**Background**

Builders of assembly machines clamp, press, stop and lift work in tight stations. They need a guided compact pneumatic cylinder: double-acting, 63 mm bore, 15 mm stroke, to ISO 21287, with a moving plate that carries the tool and does not turn. About 5,000 a year are expected.

**Goals**

- Push with a theoretical 1,870 N at 6 bar, and pull back with at least 1,500 N.
- Run on 1 to 10 bar.
- Move a 10 kg tool at 500 mm/s and stop it at both ends without outside shock absorbers. Take its weight at the tool face, with the stroke horizontal.
- Resist 3 N·m about the stroke axis, with no more than ±0.1° of play.
- Last 5 million strokes on unlubricated plant air without regreasing.
- Cost no more than €45 to make.

**Constraints**

- Retracted length up to 95 mm, section up to 85 x 85 mm, mass up to 1.2 kg.
- Rear mounting on a 56.5 mm square: M8 bolts into one diagonal, M6 bolts right through the body on the other. The machine's 12 mm centring sleeve stands 2 mm into the rear face.
- Tool mounting: four M6 threads on a 50 mm circle, and a 22 mm centring sleeve that enters up to 3 mm.
- Two G1/8 air ports, both on the top face.
- The plant's magnetic position switches fit T-slots with a 5.4 mm mouth, 6.6 mm inside width and 5 mm depth. They must be usable from both sides and from below.
- Ambient temperature from -20 to +80 °C.

---

## What the piston has to push, and what hits back

A 63 mm bore has 3,117 mm², so 6 bar gives 1,870 N and 10 bar gives 3,117 N. Pulling 1,500 N at 6 bar needs 2,500 mm², which leaves 617 mm² for anything passing through the front chamber.

The hard case is the stop. The tool plus about 0.4 kg of moving parts carries 10.4 × 0.5² / 2 = 1.3 J. If a springy stop gives 0.735 mm at 10 bar, the rod sees 3,117 + 2 × 1.3 / 0.000735 ≈ 6,650 N, and the stop itself 9.8 kN. The squeeze is an estimate to be tested. I size the load path for 6,650 N both ways.

## Keeping the tool square inside an 85 mm section

| Choice | Option | Result |
|---|---|---|
| Stop rotation | Two guide rods in the body's corners | Chosen: 40 mm from the axis, outside the pressure |
| | Flats or a square on a 16 mm piston rod | 0.015 mm of play at 8 mm radius is already ±0.11°, and the seal is no longer round |
| | Rods beside the body | Screw seats on the 56.5 square need about 73 mm; two 12 mm bushes make it 97 mm |
| Stop the load | Polyurethane ring at each end | Chosen: stands 1 mm proud |
| | Air cushions | Add a spear, a seal and a throttle screw at each end, against the €45 aim |
| Hold the covers | Two short screws per cover, on opposite diagonals | Chosen: leaves room ahead of the rear screws |
| | Four full-length tie rods | Fill every corner, so the guide rods have no place |

The corners therefore do three jobs. Hollow M12 x 1.25 screws hold the covers, and an M8 thread inside them takes the mounting bolts. The 6.8 mm bore of the front pair passes M6 bolts. The guide rods hang in the same holes, ahead of the rear screws. The M12 core hole is 10.75 mm, so 10 mm rods fit.

Each rod is 9.97 mm in a bush that closes to 10 mm. That allows ±0.015 mm at 39.95 mm, or ±0.02°. The 3 N·m becomes 3,000 / 79.9 = 38 N per rod, or 0.3 MPa on a 10 x 12 mm bush.

## Fitting 15 mm of stroke into 84 mm

The 34 mm barrel holds the stroke (15), piston rim (9.6), two cover spigots (7.4) and two proud cushions (2). Two 15 mm covers, an 8 mm gap and a 12 mm yoke make 84 mm. The gap gives a thin spanner room at the rods' flats.

The piston's hub and screw head dip into a pocket in the rear cover. The head stops 1.3 mm from the pocket's floor, and still clears it by about 0.6 mm at the hardest knock.

This shortness costs bearing length. At full stroke the tool face is 46.7 mm ahead of the rod bush's middle, and the piston's guide band is only 10.65 mm behind it. If the guide rods carry nothing, 98 N puts 98 × 57.35 / 10.65 = 528 N on the bush, or 3.3 MPa, and 430 N on the band.

## Joints that must stay shut at 6.65 kN

The 16 mm piston rod takes 201 mm² from the return side, leaving 1,750 N. An M10 screw ties it to the yoke: 30 N·m gives 30 / (0.19 × 0.010) ≈ 16 kN. The yoke's web is only 5.5 mm, so a 6 mm plain bore in the rod doubles the screw's free length and makes it less sensitive to settling. I estimate that 8.5 kN remains at worst, to be tested.

The rod's weakest section is at the relieved shoulder of its spanner flats, about 86 mm². Preload plus knock is 22.65 kN, or 263 MPa. That rules out annealed 303 stainless, which yields near 240 MPa, so the rod is tempered 420. The lightly loaded guide rods can be 303.

The cushion's 9.8 kN is 4.9 kN for each of the front cover's two screws, against about 12 kN of preload. With only 7 mm of grip, what settling and cold leave of it must be worked out before release.

## Sealing from 1 bar to 10

A stiff piston seal would waste the low end. The bought Z-ring bends, and its drag is estimated at 50 N, against 312 N of push at 1 bar. Fitted, it measures about 63.9 mm, so each barrel end is stepped to 64.5 mm: the seal passes freely, then a 30° cone leads it into the bore. The same step seats the cover, whose O-ring is squeezed by (1.5 − 1.17) / 1.5 = 22%.

The ports lead through 5 mm drillings that open inside the cushion rings. Notches across the rings let air reach the whole piston face at rest. At 500 mm/s the air in a drilling moves at 0.5 × 3,117 / 19.6 ≈ 80 m/s.

## Materials and processes at 5,000 a year

| Piece | Material | Process | What it asks of the shape |
|---|---|---|---|
| Barrel | Aluminium 6063-T6, anodised | Extruded, then bored, drilled and tapped | Constant section; slots and hollow chambers come free |
| Covers | Aluminium 6061-T6, anodised | Slices of solid profile, turned and drilled | Seats concentric with the spigot |
| Yoke | Aluminium 6061-T6, anodised | Milled from flat bar | R1.6 inside its slots |
| Flange screws | 23MnB4, zinc plated | Cold headed, thread rolled | Round blank, open socket |
| Piston | Aluminium 6061-T6 | Turned | All grooves round |
| Piston rod / guide rods | Stainless 420 / 303 | Turned, flats milled, ground | Plain running diameter |
| Cushion rings | TPU | Injection moulded | Draft, snap bead |
| Guide band | Acetal | Turned from tube, slit | Even wall |

The €45 aim decides the barrel: milling six slots from solid in every piece costs more than one extrusion die. It also favours headed screws and plain lined bushes over ball bushes. The mass limit decides the yoke: its 57 cm³ in steel would add 0.29 kg and bring the cylinder to 1.31 kg.

Seals, O-rings, bushes, magnet and socket screws are bought. The split magnet ring lies under the guide band and works the switches through the barrel wall.

## Assembly and service

1. Press the bushes into the front cover, fold in the rod seal, and fit the cushions and O-rings.
2. Build the piston on its rod.
3. Screw the rear cover to the barrel, insert the greased piston, then fit the front cover.
4. Slide in the guide rods and add the yoke. With the piston retracted, tighten its three screws. The yoke's 10.1 mm pilots let the rods find their bushes first.

Medium threadlocker holds every screw and can be undone with a key. For new seals, the yoke comes off first, then the front cover. No cable or hose moves: both hoses stay on the fixed body, and switch leads run along the slots.

## Check against the brief

- **Bore, stroke, push:** met; 63 mm, 15 mm and 1,870 N theoretical.
- **ISO 21287:** the 56.5 mm square, M8 threads and 13 mm flats follow it; the other sizes must be compared with the standard.
- **Return:** met; 1,750 N theoretical against 1,500 N.
- **1 to 10 bar:** to be tested for smooth running at 1 bar and leaks at 10.
- **10 kg at 500 mm/s:** to be tested. It uses all of the cushion's 1.3 J, and the ring's stiffness changes with temperature. At 10 bar the ring bottoms if heat takes a third of it, and the knock passes the yoke joint's 8.5 kN if cold adds 80%. Stiffness data for -20 and +80 °C must rule out both, or the ring's material or height must change. The tool's weight puts up to 3.3 MPa on the rod bush at full stroke.
- **3 N·m, ±0.1°:** ±0.02° at nominal sizes; to be tested with bush tolerances.
- **5 million strokes:** to be tested. The short rod bearing under side load is the likeliest to wear; its loss over 75 km must be calculated. If that is too much, a 12 mm bush fits, standing 2 mm out of its seat toward the piston; ISO 21287 fixes the body's length.
- **Size and mass:** met; 84 of 95 mm long, 75.5 of 85 mm square, 1,023 of 1,200 g.
- **Mounting, tool and port interfaces:** met for M8 threads and 6.8 mm holes on the 56.5 mm square, the 12 mm recess (2.6 mm deep for 2), four M6 on 50 mm and two G1/8 on top. The 22 mm sleeve enters 3 mm only if its bore clears the 16 mm screw head; the buyer must confirm it.
- **Switches:** the slots' 5.4 and 6.6 mm widths fit, with their 5 mm depth measured from the covers' faces. The barrel's own are 4.85 mm deep: the switch's drawing must allow that, or they go 0.15 mm deeper. Signals to be tested.
- **-20 to +80 °C:** to be tested.
- **€45:** not costed. Extrusion, heading and plain bushes serve it.

Two dangers remain. There is no brake, so a hanging load falls when the air is let out. I release the cylinder for lifting only with a piloted non-return valve directly in the port whose air carries the load. That air can leak, and it stays in when the supply is shut off, so for service the load must be propped and the air then let out.

The yoke's gap closes from 23 to 8 mm and can pinch. I release no cylinder until its instructions say that the machine must guard this gap together with the tool.

Valve and guard belong to the machine, so neither is in the €45 or in the model below.

design.py (build123d, millimetres) builds the pieces and their assembly, and ends with product, the parts list, where each made piece names the folder of its shop programs. Its other words: bodies: what moves as one, the first standing still; joins: how the copies of a body hold; joints: a tree, each at 0 in the pose drawn; flexible: thin and springy; stops: copies that meet at the end of a range; order: each copy with the way it comes from, and how far; show: about six seconds of the product at work; stands: false if it is held, hung or bolted down; mounted: what a wall, door or bench holds; yearly: how many are made in a year; spec: the ratings, loads, sizes and flows of such a product; drives: what moves each axis; tools: tool points with their payload.

FILE: design.py
"""Guided compact air cylinder to ISO 21287: double-acting, bore 63, stroke 15, with a yoke plate."""
import math

from build123d import *


# Main sizes
BORE = 63
STROKE = 15
COVER_T = 15
BARREL_L = 34
YOKE_GAP = 8  # front cover to yoke, retracted
YOKE_T = 12
BODY_L = 2 * COVER_T + BARREL_L
HOLE_SQUARE = 56.5  # ISO 21287, size TG
CORNER = HOLE_SQUARE / 2
CENTRE = [(0, 0)]
SCREW_CORNERS = [(CORNER, CORNER), (-CORNER, -CORNER)]
OTHER_CORNERS = [(-CORNER, CORNER), (CORNER, -CORNER)]
EDGE = 0.3  # chamfer at the mouth of a hole
SEAT_EDGE = 0.15  # the same on the covers' outer faces
LEAD_ANGLE = 30  # lead-in for seals
LEAD_SLOPE = math.tan(math.radians(LEAD_ANGLE))
DRILL_POINT = 140

# Section of covers, barrel and yoke
BODY = 75.5
FLANK_R = 19  # the sides curve in from the level of the corner holes
CORNER_R = 1.5
COVER_EDGE = 0.2
YOKE_EDGE = 0.4
BARREL_STEP = 0.15  # the barrel stands back from the covers
SLOT_PITCH = 29  # T-slots for type 8 position switches
SLOT_MOUTH = 5.4
SLOT_W = 6.6
SLOT_DEPTH = 5
SLOT_LIP = 1.5
SLOT_FLOOR_R = 0.7
SLOT_LIP_R = 0.25
YOKE_SLOT_R = 1.6  # the yoke is milled from flat bar, so its slots have round inside corners

# Barrel
COVER_SEAT_D = 64.5  # H8, a step at each end of the bore: it takes a cover's spigot, and the piston seal passes it freely
MOUTH_LEAD = 0.7  # length of the lead-in for the cover's O-ring
BORE_LEAD = (COVER_SEAT_D - BORE) / 2 / LEAD_SLOPE  # length of the cone that leads the piston seal from the step into the bore
VENT_W = 2  # the room behind each guide rod breathes into a switch slot
VENT_DEPTH = 0.5
SLOT_MIDDLE = (BODY - SLOT_LIP - SLOT_DEPTH) / 2
VENTS = list(zip(SCREW_CORNERS, [(SLOT_MIDDLE, SLOT_PITCH / 2), (-SLOT_PITCH / 2, -SLOT_MIDDLE)]))
CHAMBER_WALL = 2.2  # round the two hollow chambers under the top face
CHAMBER_FROM = 10
CHAMBER_H = 10
CHAMBER_R = 1.2
BARREL_TAP_L = 15

# Threads: major diameter, pitch, core hole
M6 = (6, 1, 5)
M8 = (8, 1.25, 6.8)
M10 = (10, 1.5, 8.5)
M12_FINE = (12, 1.25, 10.75)  # flange screws in the barrel
G1_8 = (9.73, 0.907, 8.8)  # ISO 228 G1/8

# Both covers
SPIGOT_D = COVER_SEAT_D - 0.05
SPIGOT_L = 3.7  # puts the whole O-ring groove past the barrel's lead-in
SPIGOT_LEAD = 0.3
SPIGOT_LAND = 0.8  # ahead of the O-ring groove
SPIGOT_END = COVER_T + SPIGOT_L
CORD = 1.5  # O-ring section
ORING_GROOVE_W = 2
ORING_GLAND = 1.17  # squeezes the cord by 22%
ORING_GROOVE_D = COVER_SEAT_D - 2 * ORING_GLAND
COVER_ORING_D = 62
CUSHION_SEAT_DEPTH = 2
SNAP_GROOVE_D = 55
SNAP_GROOVE_W = 1
HEAD_SEAT_D = 16.5
HEAD_SEAT_DEPTH = 8
SHANK_HOLE_D = 12.3
PORT_X = -11.5  # seen from the cover's inner face
PORT_Z = 8.2  # from the cover's outer face
PORT_MOUTH_D = 10.2
PORT_TAP_L = 8
PORT_DRILL_L = 10
AIRWAY_D = 5
AIRWAY_Y = 13  # where the port's drilling turns into the chamber
AIRWAY_L = BODY / 2 - AIRWAY_Y + AIRWAY_D / 2

# Rear cover
CENTRING_D = 12  # H9, for a centring sleeve
CENTRING_DEPTH = 2.6
BOLT_HOLE_D = 6.8  # for M6 through bolts
BOLT_SEAT_D = 12
BOLT_SEAT_DEPTH = 4.5
FLOOR_R = 0.5  # blend at the floor of the centring recess and the bolt seats
POCKET_D = 42  # takes the piston's hub
POCKET_FLOOR = 7

# Front cover, its bushes and the rods
ROD_D = 16
GUIDE_D = 10
ROD_PLAY = 0.03  # off each rod, for an f8 fit
BUSH_WALL = 1  # ISO 3547 wrapped bushes
BUSH_PRESS = 0.05  # as sold, a bush is so much oversize, outside and inside; its seat closes it to size
BUSH_LEAD = 0.6
BUSH_ANGLE = 20  # of the chamfers on a bush and on the rod bush's seat
BUSH_SLOPE = math.tan(math.radians(BUSH_ANGLE))
SEAT_LEAD = 1
ROD_SEAT_D = ROD_D + 2 * BUSH_WALL  # H7
GUIDE_SEAT_D = GUIDE_D + 2 * BUSH_WALL  # H7
ROD_BUSH_L = 10
GUIDE_BUSH_L = 12
GUIDE_SEAT_DEPTH = 12.5
ROD_HOLE_D = 16.5
GUIDE_HOLE_D = 10.5
GLAND_D = 22  # H10, the closed groove of the rod seal
GLAND_W = 4.5
GLAND_WALL = 1  # ahead of the groove: it backs the seal's heel and takes the air's thrust
GLAND_MOUTH_D = 18  # H8, fits the wiper's root, so that the wiper stays on the rod under pressure
GLAND_DEPTH = GLAND_WALL + GLAND_W

# Flange screw
HEAD_D = 15.5
HEAD_H = 7.5
HEAD_R = 0.5
UNDER_HEAD_R = 0.2
SOCKET_AF = 10  # twelve-point socket
SOCKET_DEPTH = 4
SOCKET_FLOOR = HEAD_H - SOCKET_DEPTH
SOCKET_MOUTH_D = 12.2
SOCKET_MOUTH_DEPTH = (SOCKET_MOUTH_D - SOCKET_AF) / 2 * LEAD_SLOPE
SOCKET_BLEND = 0.3  # the socket's points rise from its round floor
SHANK_L = 19.5
SHANK_TIP = 0.8  # chamfer
SHANK_PLAIN = 3  # centres the screw in the cover
SHANK_THREAD_L = 14
NECK_D = 11.2  # the blank that the thread is rolled on
NECK_CONE = (M12_FINE[0] - NECK_D) / 2 / LEAD_SLOPE
MOUNT_TAP_L = 16  # ISO 21287 mounting thread M8

# Cushion ring
CUSHION_OD = 54
CUSHION_ID = 42
CUSHION_T = 3  # stands 1 proud, and gives 0.7 under the hardest knock
CUSHION_BEAD = 0.4
CUSHION_BEAD_W = 0.8
CUSHION_DRAFT = 0.1
CUSHION_NOTCHES = 6  # let the air past a piston at rest
NOTCH_W = 3
NOTCH_DEPTH = 0.8
CUSHION_SEAT = SPIGOT_END - CUSHION_SEAT_DEPTH
PISTON_REST = CUSHION_SEAT + CUSHION_T  # from either end of the body

# Piston
PISTON_D = 62.6
PISTON_T = BODY_L - 2 * PISTON_REST - STROKE
PISTON_LAND = 1
HUB_D = 38
HUB_L = 9.5
SEAL_GROOVE_D = 53
SEAL_GROOVE_W = 3.3
BAND_GROOVE_D = 60
BAND_GROOVE_W = PISTON_T - 3 * PISTON_LAND - SEAL_GROOVE_W
MAGNET_GROOVE_D = 52
MAGNET_GROOVE_W = 2.2
SEAL_Z = PISTON_LAND + SEAL_GROOVE_W / 2
BAND_Z = PISTON_T - PISTON_LAND - BAND_GROOVE_W / 2
PISTON_GROOVES = {"band": (BAND_Z, BAND_GROOVE_D, BAND_GROOVE_W), "magnet": (BAND_Z, MAGNET_GROOVE_D, MAGNET_GROOVE_W), "seal": (SEAL_Z, SEAL_GROOVE_D, SEAL_GROOVE_W)}
ROD_SOCKET_DEPTH = 5
ROD_SOCKET_LEAD = 0.6
PISTON_WEB = 8  # under the screw's head: a grip of one diameter
PISTON_SCREW_SEAT_D = 14
PISTON_SCREW_HOLE_D = 8.5
PISTON_SCREW_SEAT = PISTON_T - ROD_SOCKET_DEPTH - PISTON_WEB

# Bought piston seal, 63 x 53 x 3. Seals and O-rings are drawn free, not squeezed
PISTON_SEAL_ID = 52.6
PISTON_SEAL_OD = 63.6  # 63.9 once it is stretched into its groove
PISTON_SEAL_W = 3
CROWN_W = 1.6  # the rounded edges that seal
CROWN_H = 0.4
CROWN_SHOULDER = 1.3
FOLD_W = 0.7  # a slit from each side makes the section a Z, which springs
FOLD_DEPTH = 2
FOLD_PITCH = 1.6

# Bought rod seal with wiper, 16 x 22 x 4, for a closed groove
ROD_SEAL_H = 4
HEEL_H = 1.8
HEEL_GAP = 0.2  # to the rod and to the groove
LIP_T = 0.8
LIP_L = 1.6
LIP_BEVEL = 0.4
LIP_SQUEEZE = 0.3
WIPER_L = 1.2
WIPER_T = 0.5

# Band and magnet
BAND_T = 1.45
BAND_W = BAND_GROOVE_W - 0.2
BAND_GAP = 2
MAGNET_OD = 59.6
MAGNET_W = 2
MAGNET_GAP = 1

# Yoke
PILOT_DEPTH = 1.5  # each guide rod stands so deep in the yoke, and the two locate and clock it
GUIDE_PILOT_D = 10.1  # lets each guide rod find its bush before it is tightened
YOKE_SEAT_DEPTH = 6.5  # of the three screw heads
YOKE_CENTRING_D = 22  # H9, for the tool's centring sleeve, which goes round the screw's head
YOKE_FLOOR_R = 3  # keeps the web under its fatigue strength at the hardest knock
YOKE_SCREW_HOLE_D = 10.5
GUIDE_SCREW_SEAT_D = 11
GUIDE_SCREW_HOLE_D = 6.6
ACCESS_D = 12.5  # over the front flange screws
TOOL_CIRCLE = 50  # four M6 for the tool
TOOL_HOLES = [(TOOL_CIRCLE / 2 * math.cos(math.radians(a)), TOOL_CIRCLE / 2 * math.sin(math.radians(a))) for a in (45, 135, 225, 315)]

# Piston rod and guide rods
ROD_START = PISTON_REST + PISTON_T - ROD_SOCKET_DEPTH
ROD_END = BODY_L + YOKE_GAP
ROD_L = ROD_END - ROD_START
ROD_LEAD = 0.8
ROD_LAND = 1.4  # behind the O-ring groove
ROD_ORING_D = 13
ROD_FLATS_AF = 13  # ISO 21287 spanner size
GUIDE_FLATS_AF = 9
FLATS_L = 5
FLATS_BACK = FLATS_L + 1  # they stop short of the end, so that each rod bears on a whole ring
ROD_RELIEF = 0.4  # leads the rod seal's lips over the shoulders of the flats
ROD_REAR_TAP = (14, 17)  # depth of thread and of core hole
ROD_FRONT_TAP = (22, 25)
STRETCH_D = 10.3  # plain bore ahead of the M10 thread, which doubles the yoke screw's free length
STRETCH_L = 6
GUIDE_GAP = 2.5  # to the rear flange screw
GUIDE_END = ROD_END + PILOT_DEPTH
GUIDE_L = GUIDE_END - HEAD_SEAT_DEPTH - SHANK_L - GUIDE_GAP
GUIDE_TAP = (14, 17)

# Bought screws: thread, length, head diameter, head height, key
PISTON_SCREW = (8, 20, 13, 8, 6)  # ISO 4762 M8 x 20
GUIDE_SCREW = (6, 16, 10, 6, 5)  # ISO 4762 M6 x 16
YOKE_SCREW = (10, 25, 16, 6, 7)  # DIN 7984 M10 x 25

# Ratings
RATED_BAR = 6
MOST_BAR = 10
PUSH_PER_BAR = math.pi / 4 * BORE**2 / 10  # newtons
KNOCK = 6650  # newtons in the rod when a cushion takes its rated 1.3 J at 10 bar; estimated
SIDE_LOAD = 98  # newtons: the payload's weight; estimated
YOKE_TORQUE = 3  # newton metres about the bore; estimated

BASE = (Align.CENTER, Align.CENTER, Align.MIN)


def outline(step=0):
    """Outside of the section: flat on top and below, with sides that curve in toward the corners."""
    half, flank = BODY / 2 - step, FLANK_R - step
    top = half - flank + math.sqrt(flank**2 - (half - CORNER) ** 2)
    with BuildSketch() as outside:
        with BuildLine():
            Line((half, 0), (half, CORNER))
            RadiusArc((half, CORNER), (top, half), -flank)
            Line((top, half), (0, half))
            mirror(about=Plane.YZ)
            mirror(about=Plane.XZ)
        make_face()
        fillet([v for v in outside.vertices() if abs(abs(v.X) - top) < 0.01], CORNER_R)
    return outside.sketch


def switch_slot(milled):
    """One undercut slot, in a face that looks along +x at x = 0."""
    with BuildSketch() as slot:
        with Locations((-SLOT_DEPTH, 0)):
            Rectangle(SLOT_DEPTH - SLOT_LIP, SLOT_W, align=(Align.MIN, Align.CENTER))
        if milled:
            fillet(slot.vertices(), YOKE_SLOT_R)
        else:
            fillet(slot.vertices().group_by(Axis.X)[0], SLOT_FLOOR_R)
        Rectangle(SLOT_DEPTH, SLOT_MOUTH)
    return slot.sketch


def section(step=0, milled=False):
    """The outline, with two switch slots in each side and two in the bottom."""
    slot = switch_slot(milled)
    with BuildSketch() as profile:
        add(outline(step))
        with PolarLocations(BODY / 2, 3, start_angle=180, angular_range=270):
            with GridLocations(0, SLOT_PITCH, 1, 2):
                add(slot, mode=Mode.SUBTRACT)
        near_faces = [v for v in profile.vertices() if max(abs(v.X), abs(v.Y)) > BODY / 2 - SLOT_LIP - 0.01]
        fillet([v for v in near_faces if min(abs(v.X), abs(v.Y)) < SLOT_PITCH / 2 + SLOT_W], SLOT_LIP_R)
    return profile.sketch


def slice_of_profile(length, edge, ends, milled=False):
    """A length of the solid section, with its outside edge broken at the first end, or at both."""
    with BuildPart() as piece:
        extrude(outline(), length)
        for end in (0, -1)[:ends]:
            chamfer(piece.edges().group_by(Axis.Z)[end], edge)
        extrude(section(milled=milled), length, mode=Mode.INTERSECT)
    return piece.part


def chambers():
    """The barrel's two hollow chambers, between its bore, top face and corner holes."""
    with BuildSketch() as hollow:
        with Locations((CHAMBER_FROM, BODY / 2 - CHAMBER_WALL)):
            Rectangle(CORNER - CHAMBER_FROM, CHAMBER_H, align=(Align.MIN, Align.MAX))
        Circle(BORE / 2 + CHAMBER_WALL, mode=Mode.SUBTRACT)
        with Locations((CORNER, CORNER)):
            Circle(M12_FINE[0] / 2 + CHAMBER_WALL, mode=Mode.SUBTRACT)
        fillet(hollow.vertices(), CHAMBER_R)
        mirror(about=Plane.YZ)
    return hollow.sketch


def vents():
    """Two shallow grooves in an end of the barrel, from the untapped corner holes to the nearest slots."""
    with BuildSketch() as grooves:
        for hole, slot in VENTS:
            SlotArc(Edge.make_line(hole, slot), VENT_W)
    return grooves.sketch


def half_section(*points):
    """Half a round piece's section, from (radius, height) points."""
    with BuildSketch(Plane.XZ) as half:
        with BuildLine():
            Polyline(*points, close=True)
        make_face()
    return half.sketch


def from_above(z, places=CENTRE):
    return [Location((x, y, z)) for x, y in places]


def from_below(z, places=CENTRE):
    return [Location((x, y, z), (180, 0, 0)) for x, y in places]


def drilled(d, depth):
    """A blind hole with the drill's point, from z = 0 downward."""
    point = d / 2 / math.tan(math.radians(DRILL_POINT / 2))
    with BuildPart() as hole:
        revolve(half_section((0, 0), (d / 2, 0), (d / 2, -depth), (0, -depth - point)), Axis.Z)
    return hole.part


def recess(d, depth, edge, slope=1, floor_r=0):
    """A shallow, flat-bottomed seat with a chamfered mouth, from z = 0 downward."""
    with BuildPart() as seat:
        revolve(half_section((0, 0), (d / 2 + edge * slope, 0), (d / 2, -edge), (d / 2, -depth), (0, -depth)), Axis.Z)
        if floor_r:
            fillet(seat.edges().filter_by(GeomType.CIRCLE).sort_by(Axis.Z)[0], floor_r)
    return seat.part


def cover_blank():
    """What both covers share. The outer face is z = 0 and the port looks along +y."""
    r, groove, flank = SPIGOT_D / 2, ORING_GROOVE_D / 2, SPIGOT_END - SPIGOT_LAND
    with BuildPart() as cover:
        add(slice_of_profile(COVER_T, COVER_EDGE, ends=1))
        # Spigot with its O-ring groove
        revolve(half_section((0, COVER_T), (r, COVER_T), (r, flank - ORING_GROOVE_W), (groove, flank - ORING_GROOVE_W), (groove, flank), (r, flank),
                             (r, SPIGOT_END - SPIGOT_LEAD), (r - SPIGOT_LEAD * LEAD_SLOPE, SPIGOT_END), (0, SPIGOT_END)), Axis.Z)
        # Cushion seat with its snap groove
        with Locations(from_above(SPIGOT_END)):
            add(recess(CUSHION_OD, CUSHION_SEAT_DEPTH, EDGE), mode=Mode.SUBTRACT)
        with Locations(from_above(CUSHION_SEAT)):
            Cylinder(SNAP_GROOVE_D / 2, SNAP_GROOVE_W, align=BASE, mode=Mode.SUBTRACT)
        # Seats of the flange screws
        with Locations(from_below(0, SCREW_CORNERS)):
            CounterSinkHole(HEAD_SEAT_D / 2, HEAD_SEAT_D / 2 + SEAT_EDGE, HEAD_SEAT_DEPTH, 90)
            Hole(SHANK_HOLE_D / 2)
        # G1/8 port, and the drilling below it
        with Locations(Location((PORT_X, BODY / 2, PORT_Z), (-90, 0, 0))):
            CounterSinkHole(G1_8[0] / 2, PORT_MOUTH_D / 2, PORT_TAP_L, 90)
            add([drilled(G1_8[2], PORT_DRILL_L), drilled(AIRWAY_D, AIRWAY_L)], mode=Mode.SUBTRACT)
    return cover.part


def make_rear_cover():
    with BuildPart() as cover:
        add(cover_blank())
        # Pocket that the port's drilling opens into
        with Locations(from_above(CUSHION_SEAT)):
            add(recess(POCKET_D, CUSHION_SEAT - POCKET_FLOOR, EDGE), mode=Mode.SUBTRACT)
        # Centring recess
        with Locations(from_below(0)):
            add(recess(CENTRING_D, CENTRING_DEPTH, SEAT_EDGE, floor_r=FLOOR_R), mode=Mode.SUBTRACT)
        # Counterbored holes for through bolts
        with Locations(from_below(0, OTHER_CORNERS)):
            add(recess(BOLT_SEAT_D, BOLT_SEAT_DEPTH, SEAT_EDGE, floor_r=FLOOR_R), mode=Mode.SUBTRACT)
        with Locations(from_below(BOLT_SEAT_DEPTH, OTHER_CORNERS)):
            CounterSinkHole(BOLT_HOLE_D / 2, BOLT_HOLE_D / 2 + SEAT_EDGE, COVER_T, 90)
    return cover.part


def make_front_cover():
    with BuildPart() as cover:
        add(cover_blank())
        # Rod bush seat
        with Locations(from_above(CUSHION_SEAT)):
            CounterSinkHole(ROD_SEAT_D / 2, ROD_SEAT_D / 2 + SEAT_LEAD * BUSH_SLOPE, ROD_BUSH_L, 2 * BUSH_ANGLE)
            Hole(ROD_HOLE_D / 2)
        # Closed groove of the rod seal, and its mouth
        with Locations(from_above(GLAND_WALL)):
            Cylinder(GLAND_D / 2, GLAND_W, align=BASE, mode=Mode.SUBTRACT)
        with Locations(from_below(0)):
            add(recess(GLAND_MOUTH_D, GLAND_DEPTH, EDGE, LEAD_SLOPE), mode=Mode.SUBTRACT)
        # Guide bush seats; their lead-in has the 30 degrees of a stock countersink
        with Locations(from_below(0, OTHER_CORNERS)):
            CounterSinkHole(GUIDE_SEAT_D / 2, GUIDE_SEAT_D / 2 + SEAT_LEAD * LEAD_SLOPE, GUIDE_SEAT_DEPTH, 2 * LEAD_ANGLE)
            Hole(GUIDE_HOLE_D / 2)
        # Airway from the port's drilling into the chamber
        with Locations((PORT_X, AIRWAY_Y, CUSHION_SEAT)):
            add(drilled(AIRWAY_D, CUSHION_SEAT - PORT_Z), mode=Mode.SUBTRACT)
    return cover.part


def make_barrel():
    """The rear end is z = 0. Each cover is screwed to one diagonal; the guide rods hang free ahead of the rear screws."""
    with BuildPart() as barrel:
        extrude(section(BARREL_STEP), BARREL_L)
        extrude(chambers(), BARREL_L, dir=(0, 0, 1), mode=Mode.SUBTRACT)
        # Bore, with a seat for a cover and a lead-in for the piston seal at each end
        with Locations(from_below(0) + from_above(BARREL_L)):
            CounterSinkHole(COVER_SEAT_D / 2, COVER_SEAT_D / 2 + MOUTH_LEAD * LEAD_SLOPE, SPIGOT_L, 2 * LEAD_ANGLE)
        revolve(half_section((0, SPIGOT_L), (COVER_SEAT_D / 2, SPIGOT_L), (BORE / 2, SPIGOT_L + BORE_LEAD), (BORE / 2, BARREL_L - SPIGOT_L - BORE_LEAD),
                             (COVER_SEAT_D / 2, BARREL_L - SPIGOT_L), (0, BARREL_L - SPIGOT_L)), Axis.Z, mode=Mode.SUBTRACT)
        # Corner holes
        with Locations(from_below(0, SCREW_CORNERS) + from_above(BARREL_L, OTHER_CORNERS)):
            Hole(M12_FINE[2] / 2)
            CounterSinkHole(M12_FINE[0] / 2, M12_FINE[0] / 2 + EDGE, BARREL_TAP_L, 90)
        # Vents at both ends, so that the barrel fits either way round
        for end, inward in ((Rot(0, 180, 0), (0, 0, 1)), (Pos(0, 0, BARREL_L), (0, 0, -1))):
            extrude(end * vents(), VENT_DEPTH, dir=inward, mode=Mode.SUBTRACT)
    return barrel.part


def socket():
    """Twelve-point socket: two hexagons, with a point along +y."""
    with BuildSketch() as star:
        for turn in (0, 30):
            RegularPolygon(SOCKET_AF / 2, 6, major_radius=False, rotation=turn)
    return star.sketch


def make_flange_screw():
    """Hollow screw: it holds a cover, and its inner thread takes a mounting bolt. The head bears on z = 0."""
    r, neck, run_out = M12_FINE[0] / 2, NECK_D / 2, SHANK_THREAD_L - SHANK_L
    with BuildPart() as screw:
        revolve(half_section((0, -SHANK_L), (r - SHANK_TIP, -SHANK_L), (r, SHANK_TIP - SHANK_L), (r, run_out), (neck, run_out),
                             (neck, -SHANK_PLAIN - NECK_CONE), (r, -SHANK_PLAIN), (r, 0), (HEAD_D / 2, 0), (HEAD_D / 2, HEAD_H), (0, HEAD_H)), Axis.Z)
        fillet(screw.edges().filter_by(GeomType.CIRCLE).sort_by(Axis.Z)[-1], HEAD_R)
        fillet(screw.edges().filter_by(GeomType.CIRCLE).filter_by_position(Axis.Z, -0.01, 0.01), UNDER_HEAD_R)
        # Socket with its chamfered mouth
        extrude(Pos(0, 0, SOCKET_FLOOR) * socket(), SOCKET_DEPTH, mode=Mode.SUBTRACT)
        revolve(half_section((SOCKET_AF / 2, SOCKET_FLOOR), (r, SOCKET_FLOOR), (r, SOCKET_FLOOR + SOCKET_BLEND)), Axis.Z)
        with Locations(from_above(HEAD_H - SOCKET_MOUTH_DEPTH)):
            Cone(SOCKET_AF / 2, SOCKET_MOUTH_D / 2, SOCKET_MOUTH_DEPTH, align=BASE, mode=Mode.SUBTRACT)
        # Mounting thread, and the bore right through
        with Locations(from_above(SOCKET_FLOOR)):
            CounterSinkHole(M8[0] / 2, M8[0] / 2 + SEAT_EDGE, MOUNT_TAP_L, 90)
            Hole(M8[2] / 2)
    return screw.part


def make_piston():
    """The rim's rear face is z = 0."""
    r = PISTON_D / 2
    with BuildPart() as piston:
        revolve(half_section((0, -HUB_L), (HUB_D / 2, -HUB_L), (HUB_D / 2, 0), (r, 0), (r, PISTON_T), (0, PISTON_T)), Axis.Z)
        rims = piston.edges().filter_by(GeomType.CIRCLE)
        chamfer([*rims.group_by(SortBy.RADIUS)[-1], rims.sort_by(Axis.Z)[0]], EDGE)
        for z, d, w in PISTON_GROOVES.values():
            revolve(half_section((d / 2, z - w / 2), (BORE / 2, z - w / 2), (BORE / 2, z + w / 2), (d / 2, z + w / 2)), Axis.Z, mode=Mode.SUBTRACT)
        with Locations(from_above(PISTON_T)):
            add(recess(ROD_D, ROD_SOCKET_DEPTH, ROD_SOCKET_LEAD, LEAD_SLOPE), mode=Mode.SUBTRACT)
        with Locations(from_below(-HUB_L)):
            CounterSinkHole(PISTON_SCREW_SEAT_D / 2, PISTON_SCREW_SEAT_D / 2 + EDGE, HUB_L + PISTON_SCREW_SEAT, 90)
            Hole(PISTON_SCREW_HOLE_D / 2)
    return piston.part


def spanner_flats(rod_l, across):
    """What is cut from a rod to hold it while its screw is tightened."""
    with BuildPart() as flats:
        with Locations((0, 0, rod_l - FLATS_BACK)):
            with PolarLocations(across / 2, 2):
                Box(across, across, FLATS_L, align=(Align.MIN, Align.CENTER, Align.MIN))
    return flats.part


def make_piston_rod():
    """The piston's end is z = 0."""
    r, groove = (ROD_D - ROD_PLAY) / 2, ROD_D / 2 - ORING_GLAND
    shoulder, ramp = ROD_L - FLATS_BACK, ROD_RELIEF / LEAD_SLOPE
    with BuildPart() as rod:
        revolve(half_section((0, 0), (r - EDGE, 0), (r, EDGE), (r, ROD_LAND), (groove, ROD_LAND), (groove, ROD_LAND + ORING_GROOVE_W),
                             (r, ROD_LAND + ORING_GROOVE_W), (r, shoulder - ramp), (r - ROD_RELIEF, shoulder), (r, shoulder + ramp),
                             (r, ROD_L - ROD_LEAD), (r - ROD_LEAD * LEAD_SLOPE, ROD_L), (0, ROD_L)), Axis.Z)
        for end, size, (tap_l, drill_l) in ((from_below(0), M8, ROD_REAR_TAP), (from_above(ROD_L), M10, ROD_FRONT_TAP)):
            with Locations(end):
                add(drilled(size[2], drill_l), mode=Mode.SUBTRACT)
                CounterSinkHole(size[0] / 2, size[0] / 2 + EDGE, tap_l, 90)
        with Locations(from_above(ROD_L)):
            add(drilled(STRETCH_D, STRETCH_L), mode=Mode.SUBTRACT)
        add(spanner_flats(ROD_L, ROD_FLATS_AF), mode=Mode.SUBTRACT)
    return rod.part


def make_guide_rod():
    """The free end is z = 0."""
    r, (tap_l, drill_l) = (GUIDE_D - ROD_PLAY) / 2, GUIDE_TAP
    with BuildPart() as rod:
        revolve(half_section((0, 0), (r - ROD_LEAD * LEAD_SLOPE, 0), (r, ROD_LEAD), (r, GUIDE_L - EDGE), (r - EDGE, GUIDE_L), (0, GUIDE_L)), Axis.Z)
        with Locations(from_above(GUIDE_L)):
            add(drilled(M6[2], drill_l), mode=Mode.SUBTRACT)
            CounterSinkHole(M6[0] / 2, M6[0] / 2 + EDGE, tap_l, 90)
        add(spanner_flats(GUIDE_L, GUIDE_FLATS_AF), mode=Mode.SUBTRACT)
    return rod.part


def make_yoke():
    """The back is z = 0 and the tool face z = YOKE_T."""
    with BuildPart() as yoke:
        add(slice_of_profile(YOKE_T, YOKE_EDGE, ends=2, milled=True))
        # Centring recess, which also takes the centre screw's head; the piston rod bears on the flat back
        with Locations(from_above(YOKE_T)):
            add(recess(YOKE_CENTRING_D, YOKE_SEAT_DEPTH, EDGE, floor_r=YOKE_FLOOR_R), mode=Mode.SUBTRACT)
            Hole(YOKE_SCREW_HOLE_D / 2)
        # A pilot for each guide rod in the back, and a seat for its screw in the tool face
        with Locations(from_below(0, SCREW_CORNERS)):
            add(recess(GUIDE_PILOT_D, PILOT_DEPTH, EDGE), mode=Mode.SUBTRACT)
        with Locations(from_above(YOKE_T, SCREW_CORNERS)):
            CounterSinkHole(GUIDE_SCREW_SEAT_D / 2, GUIDE_SCREW_SEAT_D / 2 + EDGE, YOKE_SEAT_DEPTH, 90)
            Hole(GUIDE_SCREW_HOLE_D / 2)
        # Access holes and tool threads
        for places, d in ((OTHER_CORNERS, ACCESS_D), (TOOL_HOLES, M6[0])):
            with Locations(from_below(0, places) + from_above(YOKE_T, places)):
                CounterSinkHole(d / 2, d / 2 + EDGE, YOKE_T, 90)
    return yoke.part


def make_cushion():
    """Its back is z = 0; the bead snaps into the cover's groove."""
    inner, outer, bead = CUSHION_ID / 2, CUSHION_OD / 2, CUSHION_BEAD_W
    with BuildPart() as ring:
        revolve(half_section((inner, 0), (outer, 0), (outer + CUSHION_BEAD, CUSHION_BEAD), (outer + CUSHION_BEAD, bead), (outer, bead),
                             (outer - CUSHION_DRAFT, CUSHION_T), (inner + CUSHION_DRAFT, CUSHION_T)), Axis.Z)
        with Locations((0, 0, CUSHION_T - NOTCH_DEPTH)):
            with PolarLocations((inner + outer) / 2, CUSHION_NOTCHES):
                Box(outer - inner + 2, NOTCH_W, NOTCH_DEPTH, align=BASE, mode=Mode.SUBTRACT)
    return ring.part


def make_piston_seal():
    """Double-acting Z-ring: its section bends, so it presses lightly on the bore until the air spreads it."""
    middle, half, side = (PISTON_SEAL_OD + PISTON_SEAL_ID) / 4, (PISTON_SEAL_OD - PISTON_SEAL_ID) / 4, PISTON_SEAL_W / 2
    with BuildSketch() as z_section:
        with BuildLine():
            Polyline((0, side), (half - CROWN_SHOULDER, side), (half - CROWN_H, CROWN_W / 2))
            mirror(about=Plane.XZ)
            ThreePointArc((half - CROWN_H, CROWN_W / 2), (half, 0), (half - CROWN_H, -CROWN_W / 2))
            mirror(about=Plane.YZ)
        make_face()
        with Locations((FOLD_PITCH / 2, side), (-FOLD_PITCH / 2, -side)):
            SlotOverall(2 * FOLD_DEPTH, FOLD_W, rotation=90, mode=Mode.SUBTRACT)
    with BuildPart() as seal:
        revolve(Plane.XZ * Pos(middle, 0) * z_section.sketch, Axis.Z)
    return seal.part


def make_rod_seal():
    """U-cup and wiper in one. The heel bears on z = 0, the cup opens toward +z and the wiper points to -z."""
    heel, edge, lip = ROD_D / 2 + HEEL_GAP, ROD_D / 2 - LIP_SQUEEZE, HEEL_H + LIP_L
    back, rim = GLAND_D / 2 - HEEL_GAP, GLAND_D / 2 + LIP_SQUEEZE
    with BuildPart() as seal:
        revolve(half_section(
            (GLAND_MOUTH_D / 2, 0), (back, 0), (back, HEEL_H), (rim, ROD_SEAL_H - LIP_BEVEL), (rim - LIP_BEVEL, ROD_SEAL_H), (rim - LIP_T, ROD_SEAL_H),
            (back - LIP_T, HEEL_H), (heel + LIP_T, HEEL_H), (edge + LIP_T, lip + LIP_BEVEL), (edge + LIP_BEVEL, lip + LIP_BEVEL), (edge, lip),
            (heel, HEEL_H), (heel, 0), (edge, -WIPER_L), (edge + WIPER_T, -WIPER_L)), Axis.Z)
    return seal.part


def split_ring(inner_d, outer_d, width, gap):
    with BuildPart() as ring:
        Cylinder(outer_d / 2, width)
        Hole(inner_d / 2)
        Box(outer_d, gap, width, align=(Align.MIN, Align.CENTER, Align.CENTER), mode=Mode.SUBTRACT)
    return ring.part


def make_guide_band():
    """Split bearing ring of the piston, turned so that its wall holds the running fit."""
    return split_ring(BAND_GROOVE_D, BAND_GROOVE_D + 2 * BAND_T, BAND_W, BAND_GAP)


def make_magnet():
    """Flexible, split, magnetised along the axis."""
    return split_ring(MAGNET_GROOVE_D, MAGNET_OD, MAGNET_W, MAGNET_GAP)


def wrapped_bush(bore, length):
    """ISO 3547 wrapped bush with its joint butted shut, standing on z = 0. Pressed in, it keeps its wall and its bore closes to the nominal size."""
    inner, lead = (bore + BUSH_PRESS) / 2, BUSH_LEAD * BUSH_SLOPE
    outer = inner + BUSH_WALL
    with BuildPart() as bush:
        revolve(half_section((inner + lead, 0), (outer - lead, 0), (outer, BUSH_LEAD), (outer, length - BUSH_LEAD), (outer - lead, length),
                             (inner + lead, length), (inner, length - lead), (inner, lead)), Axis.Z)
    return bush.part


def make_rod_bush():
    return wrapped_bush(ROD_D, ROD_BUSH_L)


def make_guide_bush():
    return wrapped_bush(GUIDE_D, GUIDE_BUSH_L)


def o_ring(bore):
    with BuildPart() as ring:
        Torus((bore + CORD) / 2, CORD / 2)
    return ring.part


def make_cover_o_ring():
    return o_ring(COVER_ORING_D)


def make_rod_o_ring():
    return o_ring(ROD_ORING_D)


def cap_screw(d, length, head_d, head_h, key):
    """Hexagon socket screw."""
    tip, edge = 0.6, head_h / 10
    with BuildPart() as screw:
        revolve(half_section((0, -length), (d / 2 - tip, -length), (d / 2, tip - length), (d / 2, 0), (head_d / 2, 0),
                             (head_d / 2, head_h - edge), (head_d / 2 - edge, head_h), (0, head_h)), Axis.Z)
        with BuildSketch(Plane.XY.offset(head_h)):
            RegularPolygon(key / 2, 6, major_radius=False)
        extrude(amount=-0.55 * head_h, mode=Mode.SUBTRACT)
    return screw.part


def make_piston_screw():
    return cap_screw(*PISTON_SCREW)


def make_guide_screw():
    return cap_screw(*GUIDE_SCREW)


def make_yoke_screw():
    return cap_screw(*YOKE_SCREW)


# The bore runs along +y from the rear face, and the cylinder lies on its bottom face.
AXIS_Z = BODY / 2
REAR = Location(Plane((0, 0, AXIS_Z), x_dir=(-1, 0, 0), z_dir=(0, 1, 0)))
FRONT = Location(Plane((0, BODY_L, AXIS_Z), x_dir=(1, 0, 0), z_dir=(0, -1, 0)))
PISTON = REAR * Pos(0, 0, PISTON_REST)
YOKE = REAR * Pos(0, 0, BODY_L + YOKE_GAP)
FLIP = Rot(0, 180, 0)
TOOL_FACE = BODY_L + YOKE_GAP + YOKE_T

if __name__ == "__main__":
    flange_screw, cushion, cover_o_ring = make_flange_screw(), make_cushion(), make_cover_o_ring()
    guide_rod, guide_bush, guide_screw = make_guide_rod(), make_guide_bush(), make_guide_screw()
    assembly = Compound(children=[
        REAR * Pos(0, 0, COVER_T) * make_barrel(),  # Barrel-1
        REAR * make_rear_cover(),  # Rear cover-1
        FRONT * make_front_cover(),  # Front cover-1
        *[end * Pos(x, y, HEAD_SEAT_DEPTH) * FLIP * flange_screw for end in (REAR, FRONT) for x, y in SCREW_CORNERS],  # Flange screw
        *[end * Pos(0, 0, SPIGOT_END - SPIGOT_LAND - ORING_GROOVE_W / 2) * cover_o_ring for end in (REAR, FRONT)],  # Cover O-ring
        *[end * Pos(0, 0, CUSHION_SEAT) * cushion for end in (REAR, FRONT)],  # Cushion ring
        FRONT * Pos(0, 0, CUSHION_SEAT - ROD_BUSH_L) * make_rod_bush(),  # Rod bush-1
        FRONT * Pos(0, 0, GLAND_WALL) * make_rod_seal(),  # Rod seal-1
        *[FRONT * Pos(x, y, GUIDE_SEAT_DEPTH - GUIDE_BUSH_L) * guide_bush for x, y in OTHER_CORNERS],  # Guide bush
        PISTON * make_piston(),  # Piston-1
        PISTON * Pos(0, 0, SEAL_Z) * make_piston_seal(),  # Piston seal-1
        PISTON * Pos(0, 0, BAND_Z) * Rot(0, 0, 90) * make_magnet(),  # Magnet ring-1
        PISTON * Pos(0, 0, BAND_Z) * Rot(0, 0, 90) * make_guide_band(),  # Guide band-1
        PISTON * Pos(0, 0, PISTON_SCREW_SEAT) * FLIP * make_piston_screw(),  # Piston screw-1
        REAR * Pos(0, 0, ROD_START) * make_piston_rod(),  # Piston rod-1
        REAR * Pos(0, 0, ROD_START + ROD_LAND + ORING_GROOVE_W / 2) * make_rod_o_ring(),  # Rod O-ring-1
        *[REAR * Pos(x, y, GUIDE_END - GUIDE_L) * guide_rod for x, y in SCREW_CORNERS],  # Guide rod
        YOKE * make_yoke(),  # Yoke plate-1
        YOKE * Pos(0, 0, YOKE_T - YOKE_SEAT_DEPTH) * make_yoke_screw(),  # Yoke screw-1
        *[YOKE * Pos(x, y, YOKE_T - YOKE_SEAT_DEPTH) * guide_screw for x, y in SCREW_CORNERS],  # Guide rod screw
    ])


def thread(size, start, end, male=False):
    return {"male": male, "d": size[0], "pitch": size[1], "from": start, "to": end}


PORT_THREAD = thread(G1_8, [PORT_X, BODY / 2, PORT_Z], [PORT_X, BODY / 2 - PORT_TAP_L, PORT_Z])
ANODISED = {"material": "aluminium 6061-T6", "finish": "anodised aluminium"}
LINED = {"material": "mild steel strip with sintered bronze and PTFE lining", "finish": "tin-plated steel"}
FROM_REAR, FROM_FRONT = [0, -1, 0], [0, 1, 0]

# Supply: air at 1 to 10 bar from an outside 5/2 valve; the rear port drives the yoke out, the front port back.
# It has no brake: a hanging load falls when the air is let out. The machine that carries it guards the yoke's gap, which closes to 8.
# There is no electric part: position switches for the slots are sold separately, and read the piston's magnet.
product = {
    "name": "Guided compact air cylinder, bore 63, stroke 15",
    "yearly": 5000,
    "pieces": {
        "Barrel": {"folder": "barrel", "material": "aluminium 6063-T6", "finish": "anodised aluminium",
                   "threads": [thread(M12_FINE, [x, y, 0], [x, y, BARREL_TAP_L]) for x, y in SCREW_CORNERS]
                   + [thread(M12_FINE, [x, y, BARREL_L], [x, y, BARREL_L - BARREL_TAP_L]) for x, y in OTHER_CORNERS]},
        "Rear cover": {"folder": "rear_cover", **ANODISED, "threads": [PORT_THREAD]},
        "Front cover": {"folder": "front_cover", **ANODISED, "threads": [PORT_THREAD]},
        "Yoke plate": {"folder": "yoke_plate", **ANODISED, "threads": [thread(M6, [x, y, YOKE_T], [x, y, 0]) for x, y in TOOL_HOLES]},
        "Flange screw": {"folder": "flange_screw", "material": "bolt steel 23MnB4", "finish": "zinc steel",
                         "threads": [thread(M12_FINE, [0, 0, -SHANK_L], [0, 0, SHANK_THREAD_L - SHANK_L], male=True),
                                     thread(M8, [0, 0, SOCKET_FLOOR], [0, 0, SOCKET_FLOOR - MOUNT_TAP_L])]},
        "Piston": {"folder": "piston", "material": "aluminium 6061-T6", "finish": "aluminium"},
        # The piston rod is X20Cr13, tempered as sold: its ends carry the screws' preload as well as the knock.
        "Piston rod": {"folder": "piston_rod", "material": "stainless steel 420", "finish": "stainless steel"},
        "Guide rod": {"folder": "guide_rod", "material": "stainless steel 303", "finish": "stainless steel"},
        "Cushion ring": {"folder": "cushion_ring", "material": "TPU", "finish": "dark grey plastic"},
        "Guide band": {"folder": "guide_band", "material": "acetal (POM)", "finish": "#e8e0c4 plastic", "flexible": True},
        "Magnet ring": {"bought": "flexible magnet ring 59.6 x 52 x 2, split, rubber-bonded neodymium", "material": "rubber NBR", "finish": "#3a3430 plastic", "grams": 6.6},
        "Piston seal": {"bought": "pneumatic piston seal 63 x 53 x 3, double-acting Z-ring, polyurethane, 12 bar", "material": "TPU", "finish": "#2a8f6a plastic", "grams": 2.4},
        "Rod seal": {"bought": "pneumatic rod seal with wiper 16 x 22 x 4, polyurethane, snap-in, 12 bar", "material": "TPU", "finish": "#2a8f6a plastic", "grams": 0.6},
        "Rod bush": {"bought": "wrapped composite bush 16 x 18 x 10", **LINED, "grams": 4},
        "Guide bush": {"bought": "wrapped composite bush 10 x 12 x 12", **LINED, "grams": 3.11},
        "Cover O-ring": {"bought": "ORING 62x1.5", "material": "rubber NBR"},
        "Rod O-ring": {"bought": "ORING 13x1.5", "material": "rubber NBR"},
        "Piston screw": {"bought": "ISO4762 M8x20", "finish": "zinc steel"},
        "Guide rod screw": {"bought": "ISO4762 M6x16", "finish": "zinc steel"},
        "Yoke screw": {"bought": "DIN 7984 M10x25 low-head socket screw, 8.8", "material": "steel", "finish": "zinc steel", "grams": 22,
                       "threads": [thread(M10, [0, 0, 0], [0, 0, -YOKE_SCREW[1]], male=True)]},
    },
    "bodies": {
        "body": ["Barrel-1", "Rear cover-1", "Front cover-1"],
        "yoke": ["Piston-1", "Piston seal-1", "Magnet ring-1", "Guide band-1", "Piston screw-1", "Piston rod-1", "Rod O-ring-1",
                 "Guide rod-1", "Guide rod-2", "Yoke plate-1", "Yoke screw-1", "Guide rod screw-1", "Guide rod screw-2"],
    },
    "joins": [
        ["Rod bush-1", "Front cover-1", "press"],
        ["Guide bush-1", "Front cover-1", "press"],
        ["Guide bush-2", "Front cover-1", "press"],
        ["Cushion ring-1", "Rear cover-1", "snap"],
        ["Cushion ring-2", "Front cover-1", "snap"],
        *[[f"Flange screw-{k}", "Barrel-1", "glue"] for k in (1, 2, 3, 4)],
        ["Piston screw-1", "Piston rod-1", "glue"],
        ["Yoke screw-1", "Piston rod-1", "glue"],
        *[[f"Guide rod screw-{k}", f"Guide rod-{k}", "glue"] for k in (1, 2)],
    ],
    "joints": [{"name": "stroke", "type": "slide", "on": "body", "moves": "yoke", "at": [0, BODY_L, AXIS_Z], "axis": [0, 1, 0], "range": [0, STROKE]}],
    "stops": [{"joint": "stroke", "at": 0, "between": ["Piston-1", "Cushion ring-1"]},
              {"joint": "stroke", "at": STROKE, "between": ["Piston-1", "Cushion ring-2"]}],
    # The forces are the theoretical ones going out, at 6 and 10 bar; coming back they are 6% less
    # Speed and payload are estimates: with the yoke and rods, 10 kg at 0.5 m/s is the cushions' rated 1.3 J.
    "drives": [{"joint": "stroke", "by": ["Barrel-1", "Piston-1"], "rated": round(PUSH_PER_BAR * RATED_BAR), "peak": round(PUSH_PER_BAR * MOST_BAR),
                "speed": 500, "brake": False}],
    "tools": [{"on": "Yoke plate-1", "at": [0, TOOL_FACE, AXIS_Z], "payload_kg": 10}],
    "stands": False,
    "mounted": ["Rear cover-1", "Flange screw-1", "Flange screw-2"],  # on its rear face, by M8 bolts in the flange screws
    # Bore, rods, seals and O-rings get a film of pneumatic cylinder grease, which lasts for life.
    # Each rod is held by its flats while its screws are tightened: M10 to 30 N m (16 kN), M8 to 23 N m (15 kN), M6 to 8 N m (7 kN).
    # The flange screws take 25 N m (12 kN). After scatter, settling and cold, every joint stays shut under the hardest knock.
    "order": [
        {"put": ["Barrel-1"]},
        {"group": "rear end", "steps": [
            {"put": ["Rear cover-1"]},
            {"put": ["Cushion ring-1"], "from": FROM_FRONT, "travel": 10},
            {"put": ["Cover O-ring-1"], "from": FROM_FRONT, "travel": 10}]},
        {"put": ["@rear end"], "from": FROM_REAR, "travel": 20},
        {"put": ["Flange screw-1", "Flange screw-2"], "from": FROM_REAR, "travel": 35},
        {"group": "piston and rod", "steps": [
            {"put": ["Piston rod-1"]},
            {"put": ["Rod O-ring-1"], "from": FROM_REAR, "travel": 10},
            {"put": ["Piston-1"], "from": FROM_REAR, "travel": 15},
            {"put": ["Piston screw-1"], "from": FROM_REAR, "travel": 35},
            {"put": ["Piston seal-1"], "from": FROM_REAR, "travel": 20},
            {"put": ["Magnet ring-1"], "from": FROM_FRONT, "travel": 55},
            {"put": ["Guide band-1"], "from": FROM_FRONT, "travel": 55}]},
        {"put": ["@piston and rod"], "from": FROM_FRONT, "travel": 50},
        {"group": "front end", "steps": [
            {"put": ["Front cover-1"]},
            {"put": ["Rod bush-1"], "from": FROM_REAR, "travel": 20},
            {"put": ["Guide bush-1", "Guide bush-2"], "from": FROM_FRONT, "travel": 20},
            {"put": ["Rod seal-1"], "from": FROM_FRONT, "travel": 15},
            {"put": ["Cushion ring-2"], "from": FROM_REAR, "travel": 10},
            {"put": ["Cover O-ring-2"], "from": FROM_REAR, "travel": 10}]},
        {"put": ["@front end"], "from": FROM_FRONT, "travel": 40},
        {"put": ["Flange screw-3", "Flange screw-4"], "from": FROM_FRONT, "travel": 35},
        {"put": ["Guide rod-1", "Guide rod-2"], "from": FROM_FRONT, "travel": 45},
        {"put": ["Yoke plate-1"], "from": FROM_FRONT, "travel": 20},
        {"put": ["Yoke screw-1", "Guide rod screw-1", "Guide rod screw-2"], "from": FROM_FRONT, "travel": 35},
    ],
    "show": [
        {"move": {"stroke": STROKE}, "seconds": 1.2},
        {"move": {"stroke": STROKE}, "seconds": 0.8},
        {"move": {"stroke": 0}, "seconds": 1.2},
        {"move": {"stroke": 0}, "seconds": 0.5},
        {"move": {"stroke": STROKE}, "seconds": 0.6},
        {"move": {"stroke": STROKE}, "seconds": 0.8},
        {"move": {"stroke": 0}, "seconds": 0.6},
    ],
    "spec": {
        "size": [BODY, TOOL_FACE, BODY],
        "grams": 1023,
        "mates": [["Rear cover-1", "G1/8"], ["Front cover-1", "G1/8"], ["Rear cover-1", "holes 56.5"], ["Flange screw-1", "M8"], ["Yoke plate-1", "PCD 50"]],
        "work": [{"drive": "stroke", "by": "fluid", "out": "stroke", "travel": STROKE,
                  "newtons": round(PUSH_PER_BAR * RATED_BAR), "rated": round(PUSH_PER_BAR * RATED_BAR)}],
        "loads": [
            {"in": "Barrel-1", "bar": MOST_BAR},
            *[{"on": "Yoke plate-1", "newtons": KNOCK, "way": way, "at": [0, TOOL_FACE, AXIS_Z]} for way in (FROM_REAR, FROM_FRONT)],
            {"on": "Yoke plate-1", "newtons": SIDE_LOAD, "way": [0, 0, -1], "at": [0, TOOL_FACE, AXIS_Z]},
            # The torque is given as a force at the yoke's edge
            {"on": "Yoke plate-1", "newtons": round(1000 * YOKE_TORQUE / (BODY / 2)), "way": [0, 0, -1], "at": [BODY / 2, TOOL_FACE, AXIS_Z]},
        ],
        "flows": [
            {"of": "air", "bar": MOST_BAR, "bore": 4, "in": [-PORT_X, PORT_Z, BODY - 2], "out": [0, POCKET_FLOOR + 2, AXIS_Z + AIRWAY_Y]},
            {"of": "air", "bar": MOST_BAR, "bore": 4, "in": [PORT_X, BODY_L - PORT_Z, BODY - 2], "out": [0, BODY_L - PISTON_REST - 5, AXIS_Z + AIRWAY_Y]},
        ],
    },
}
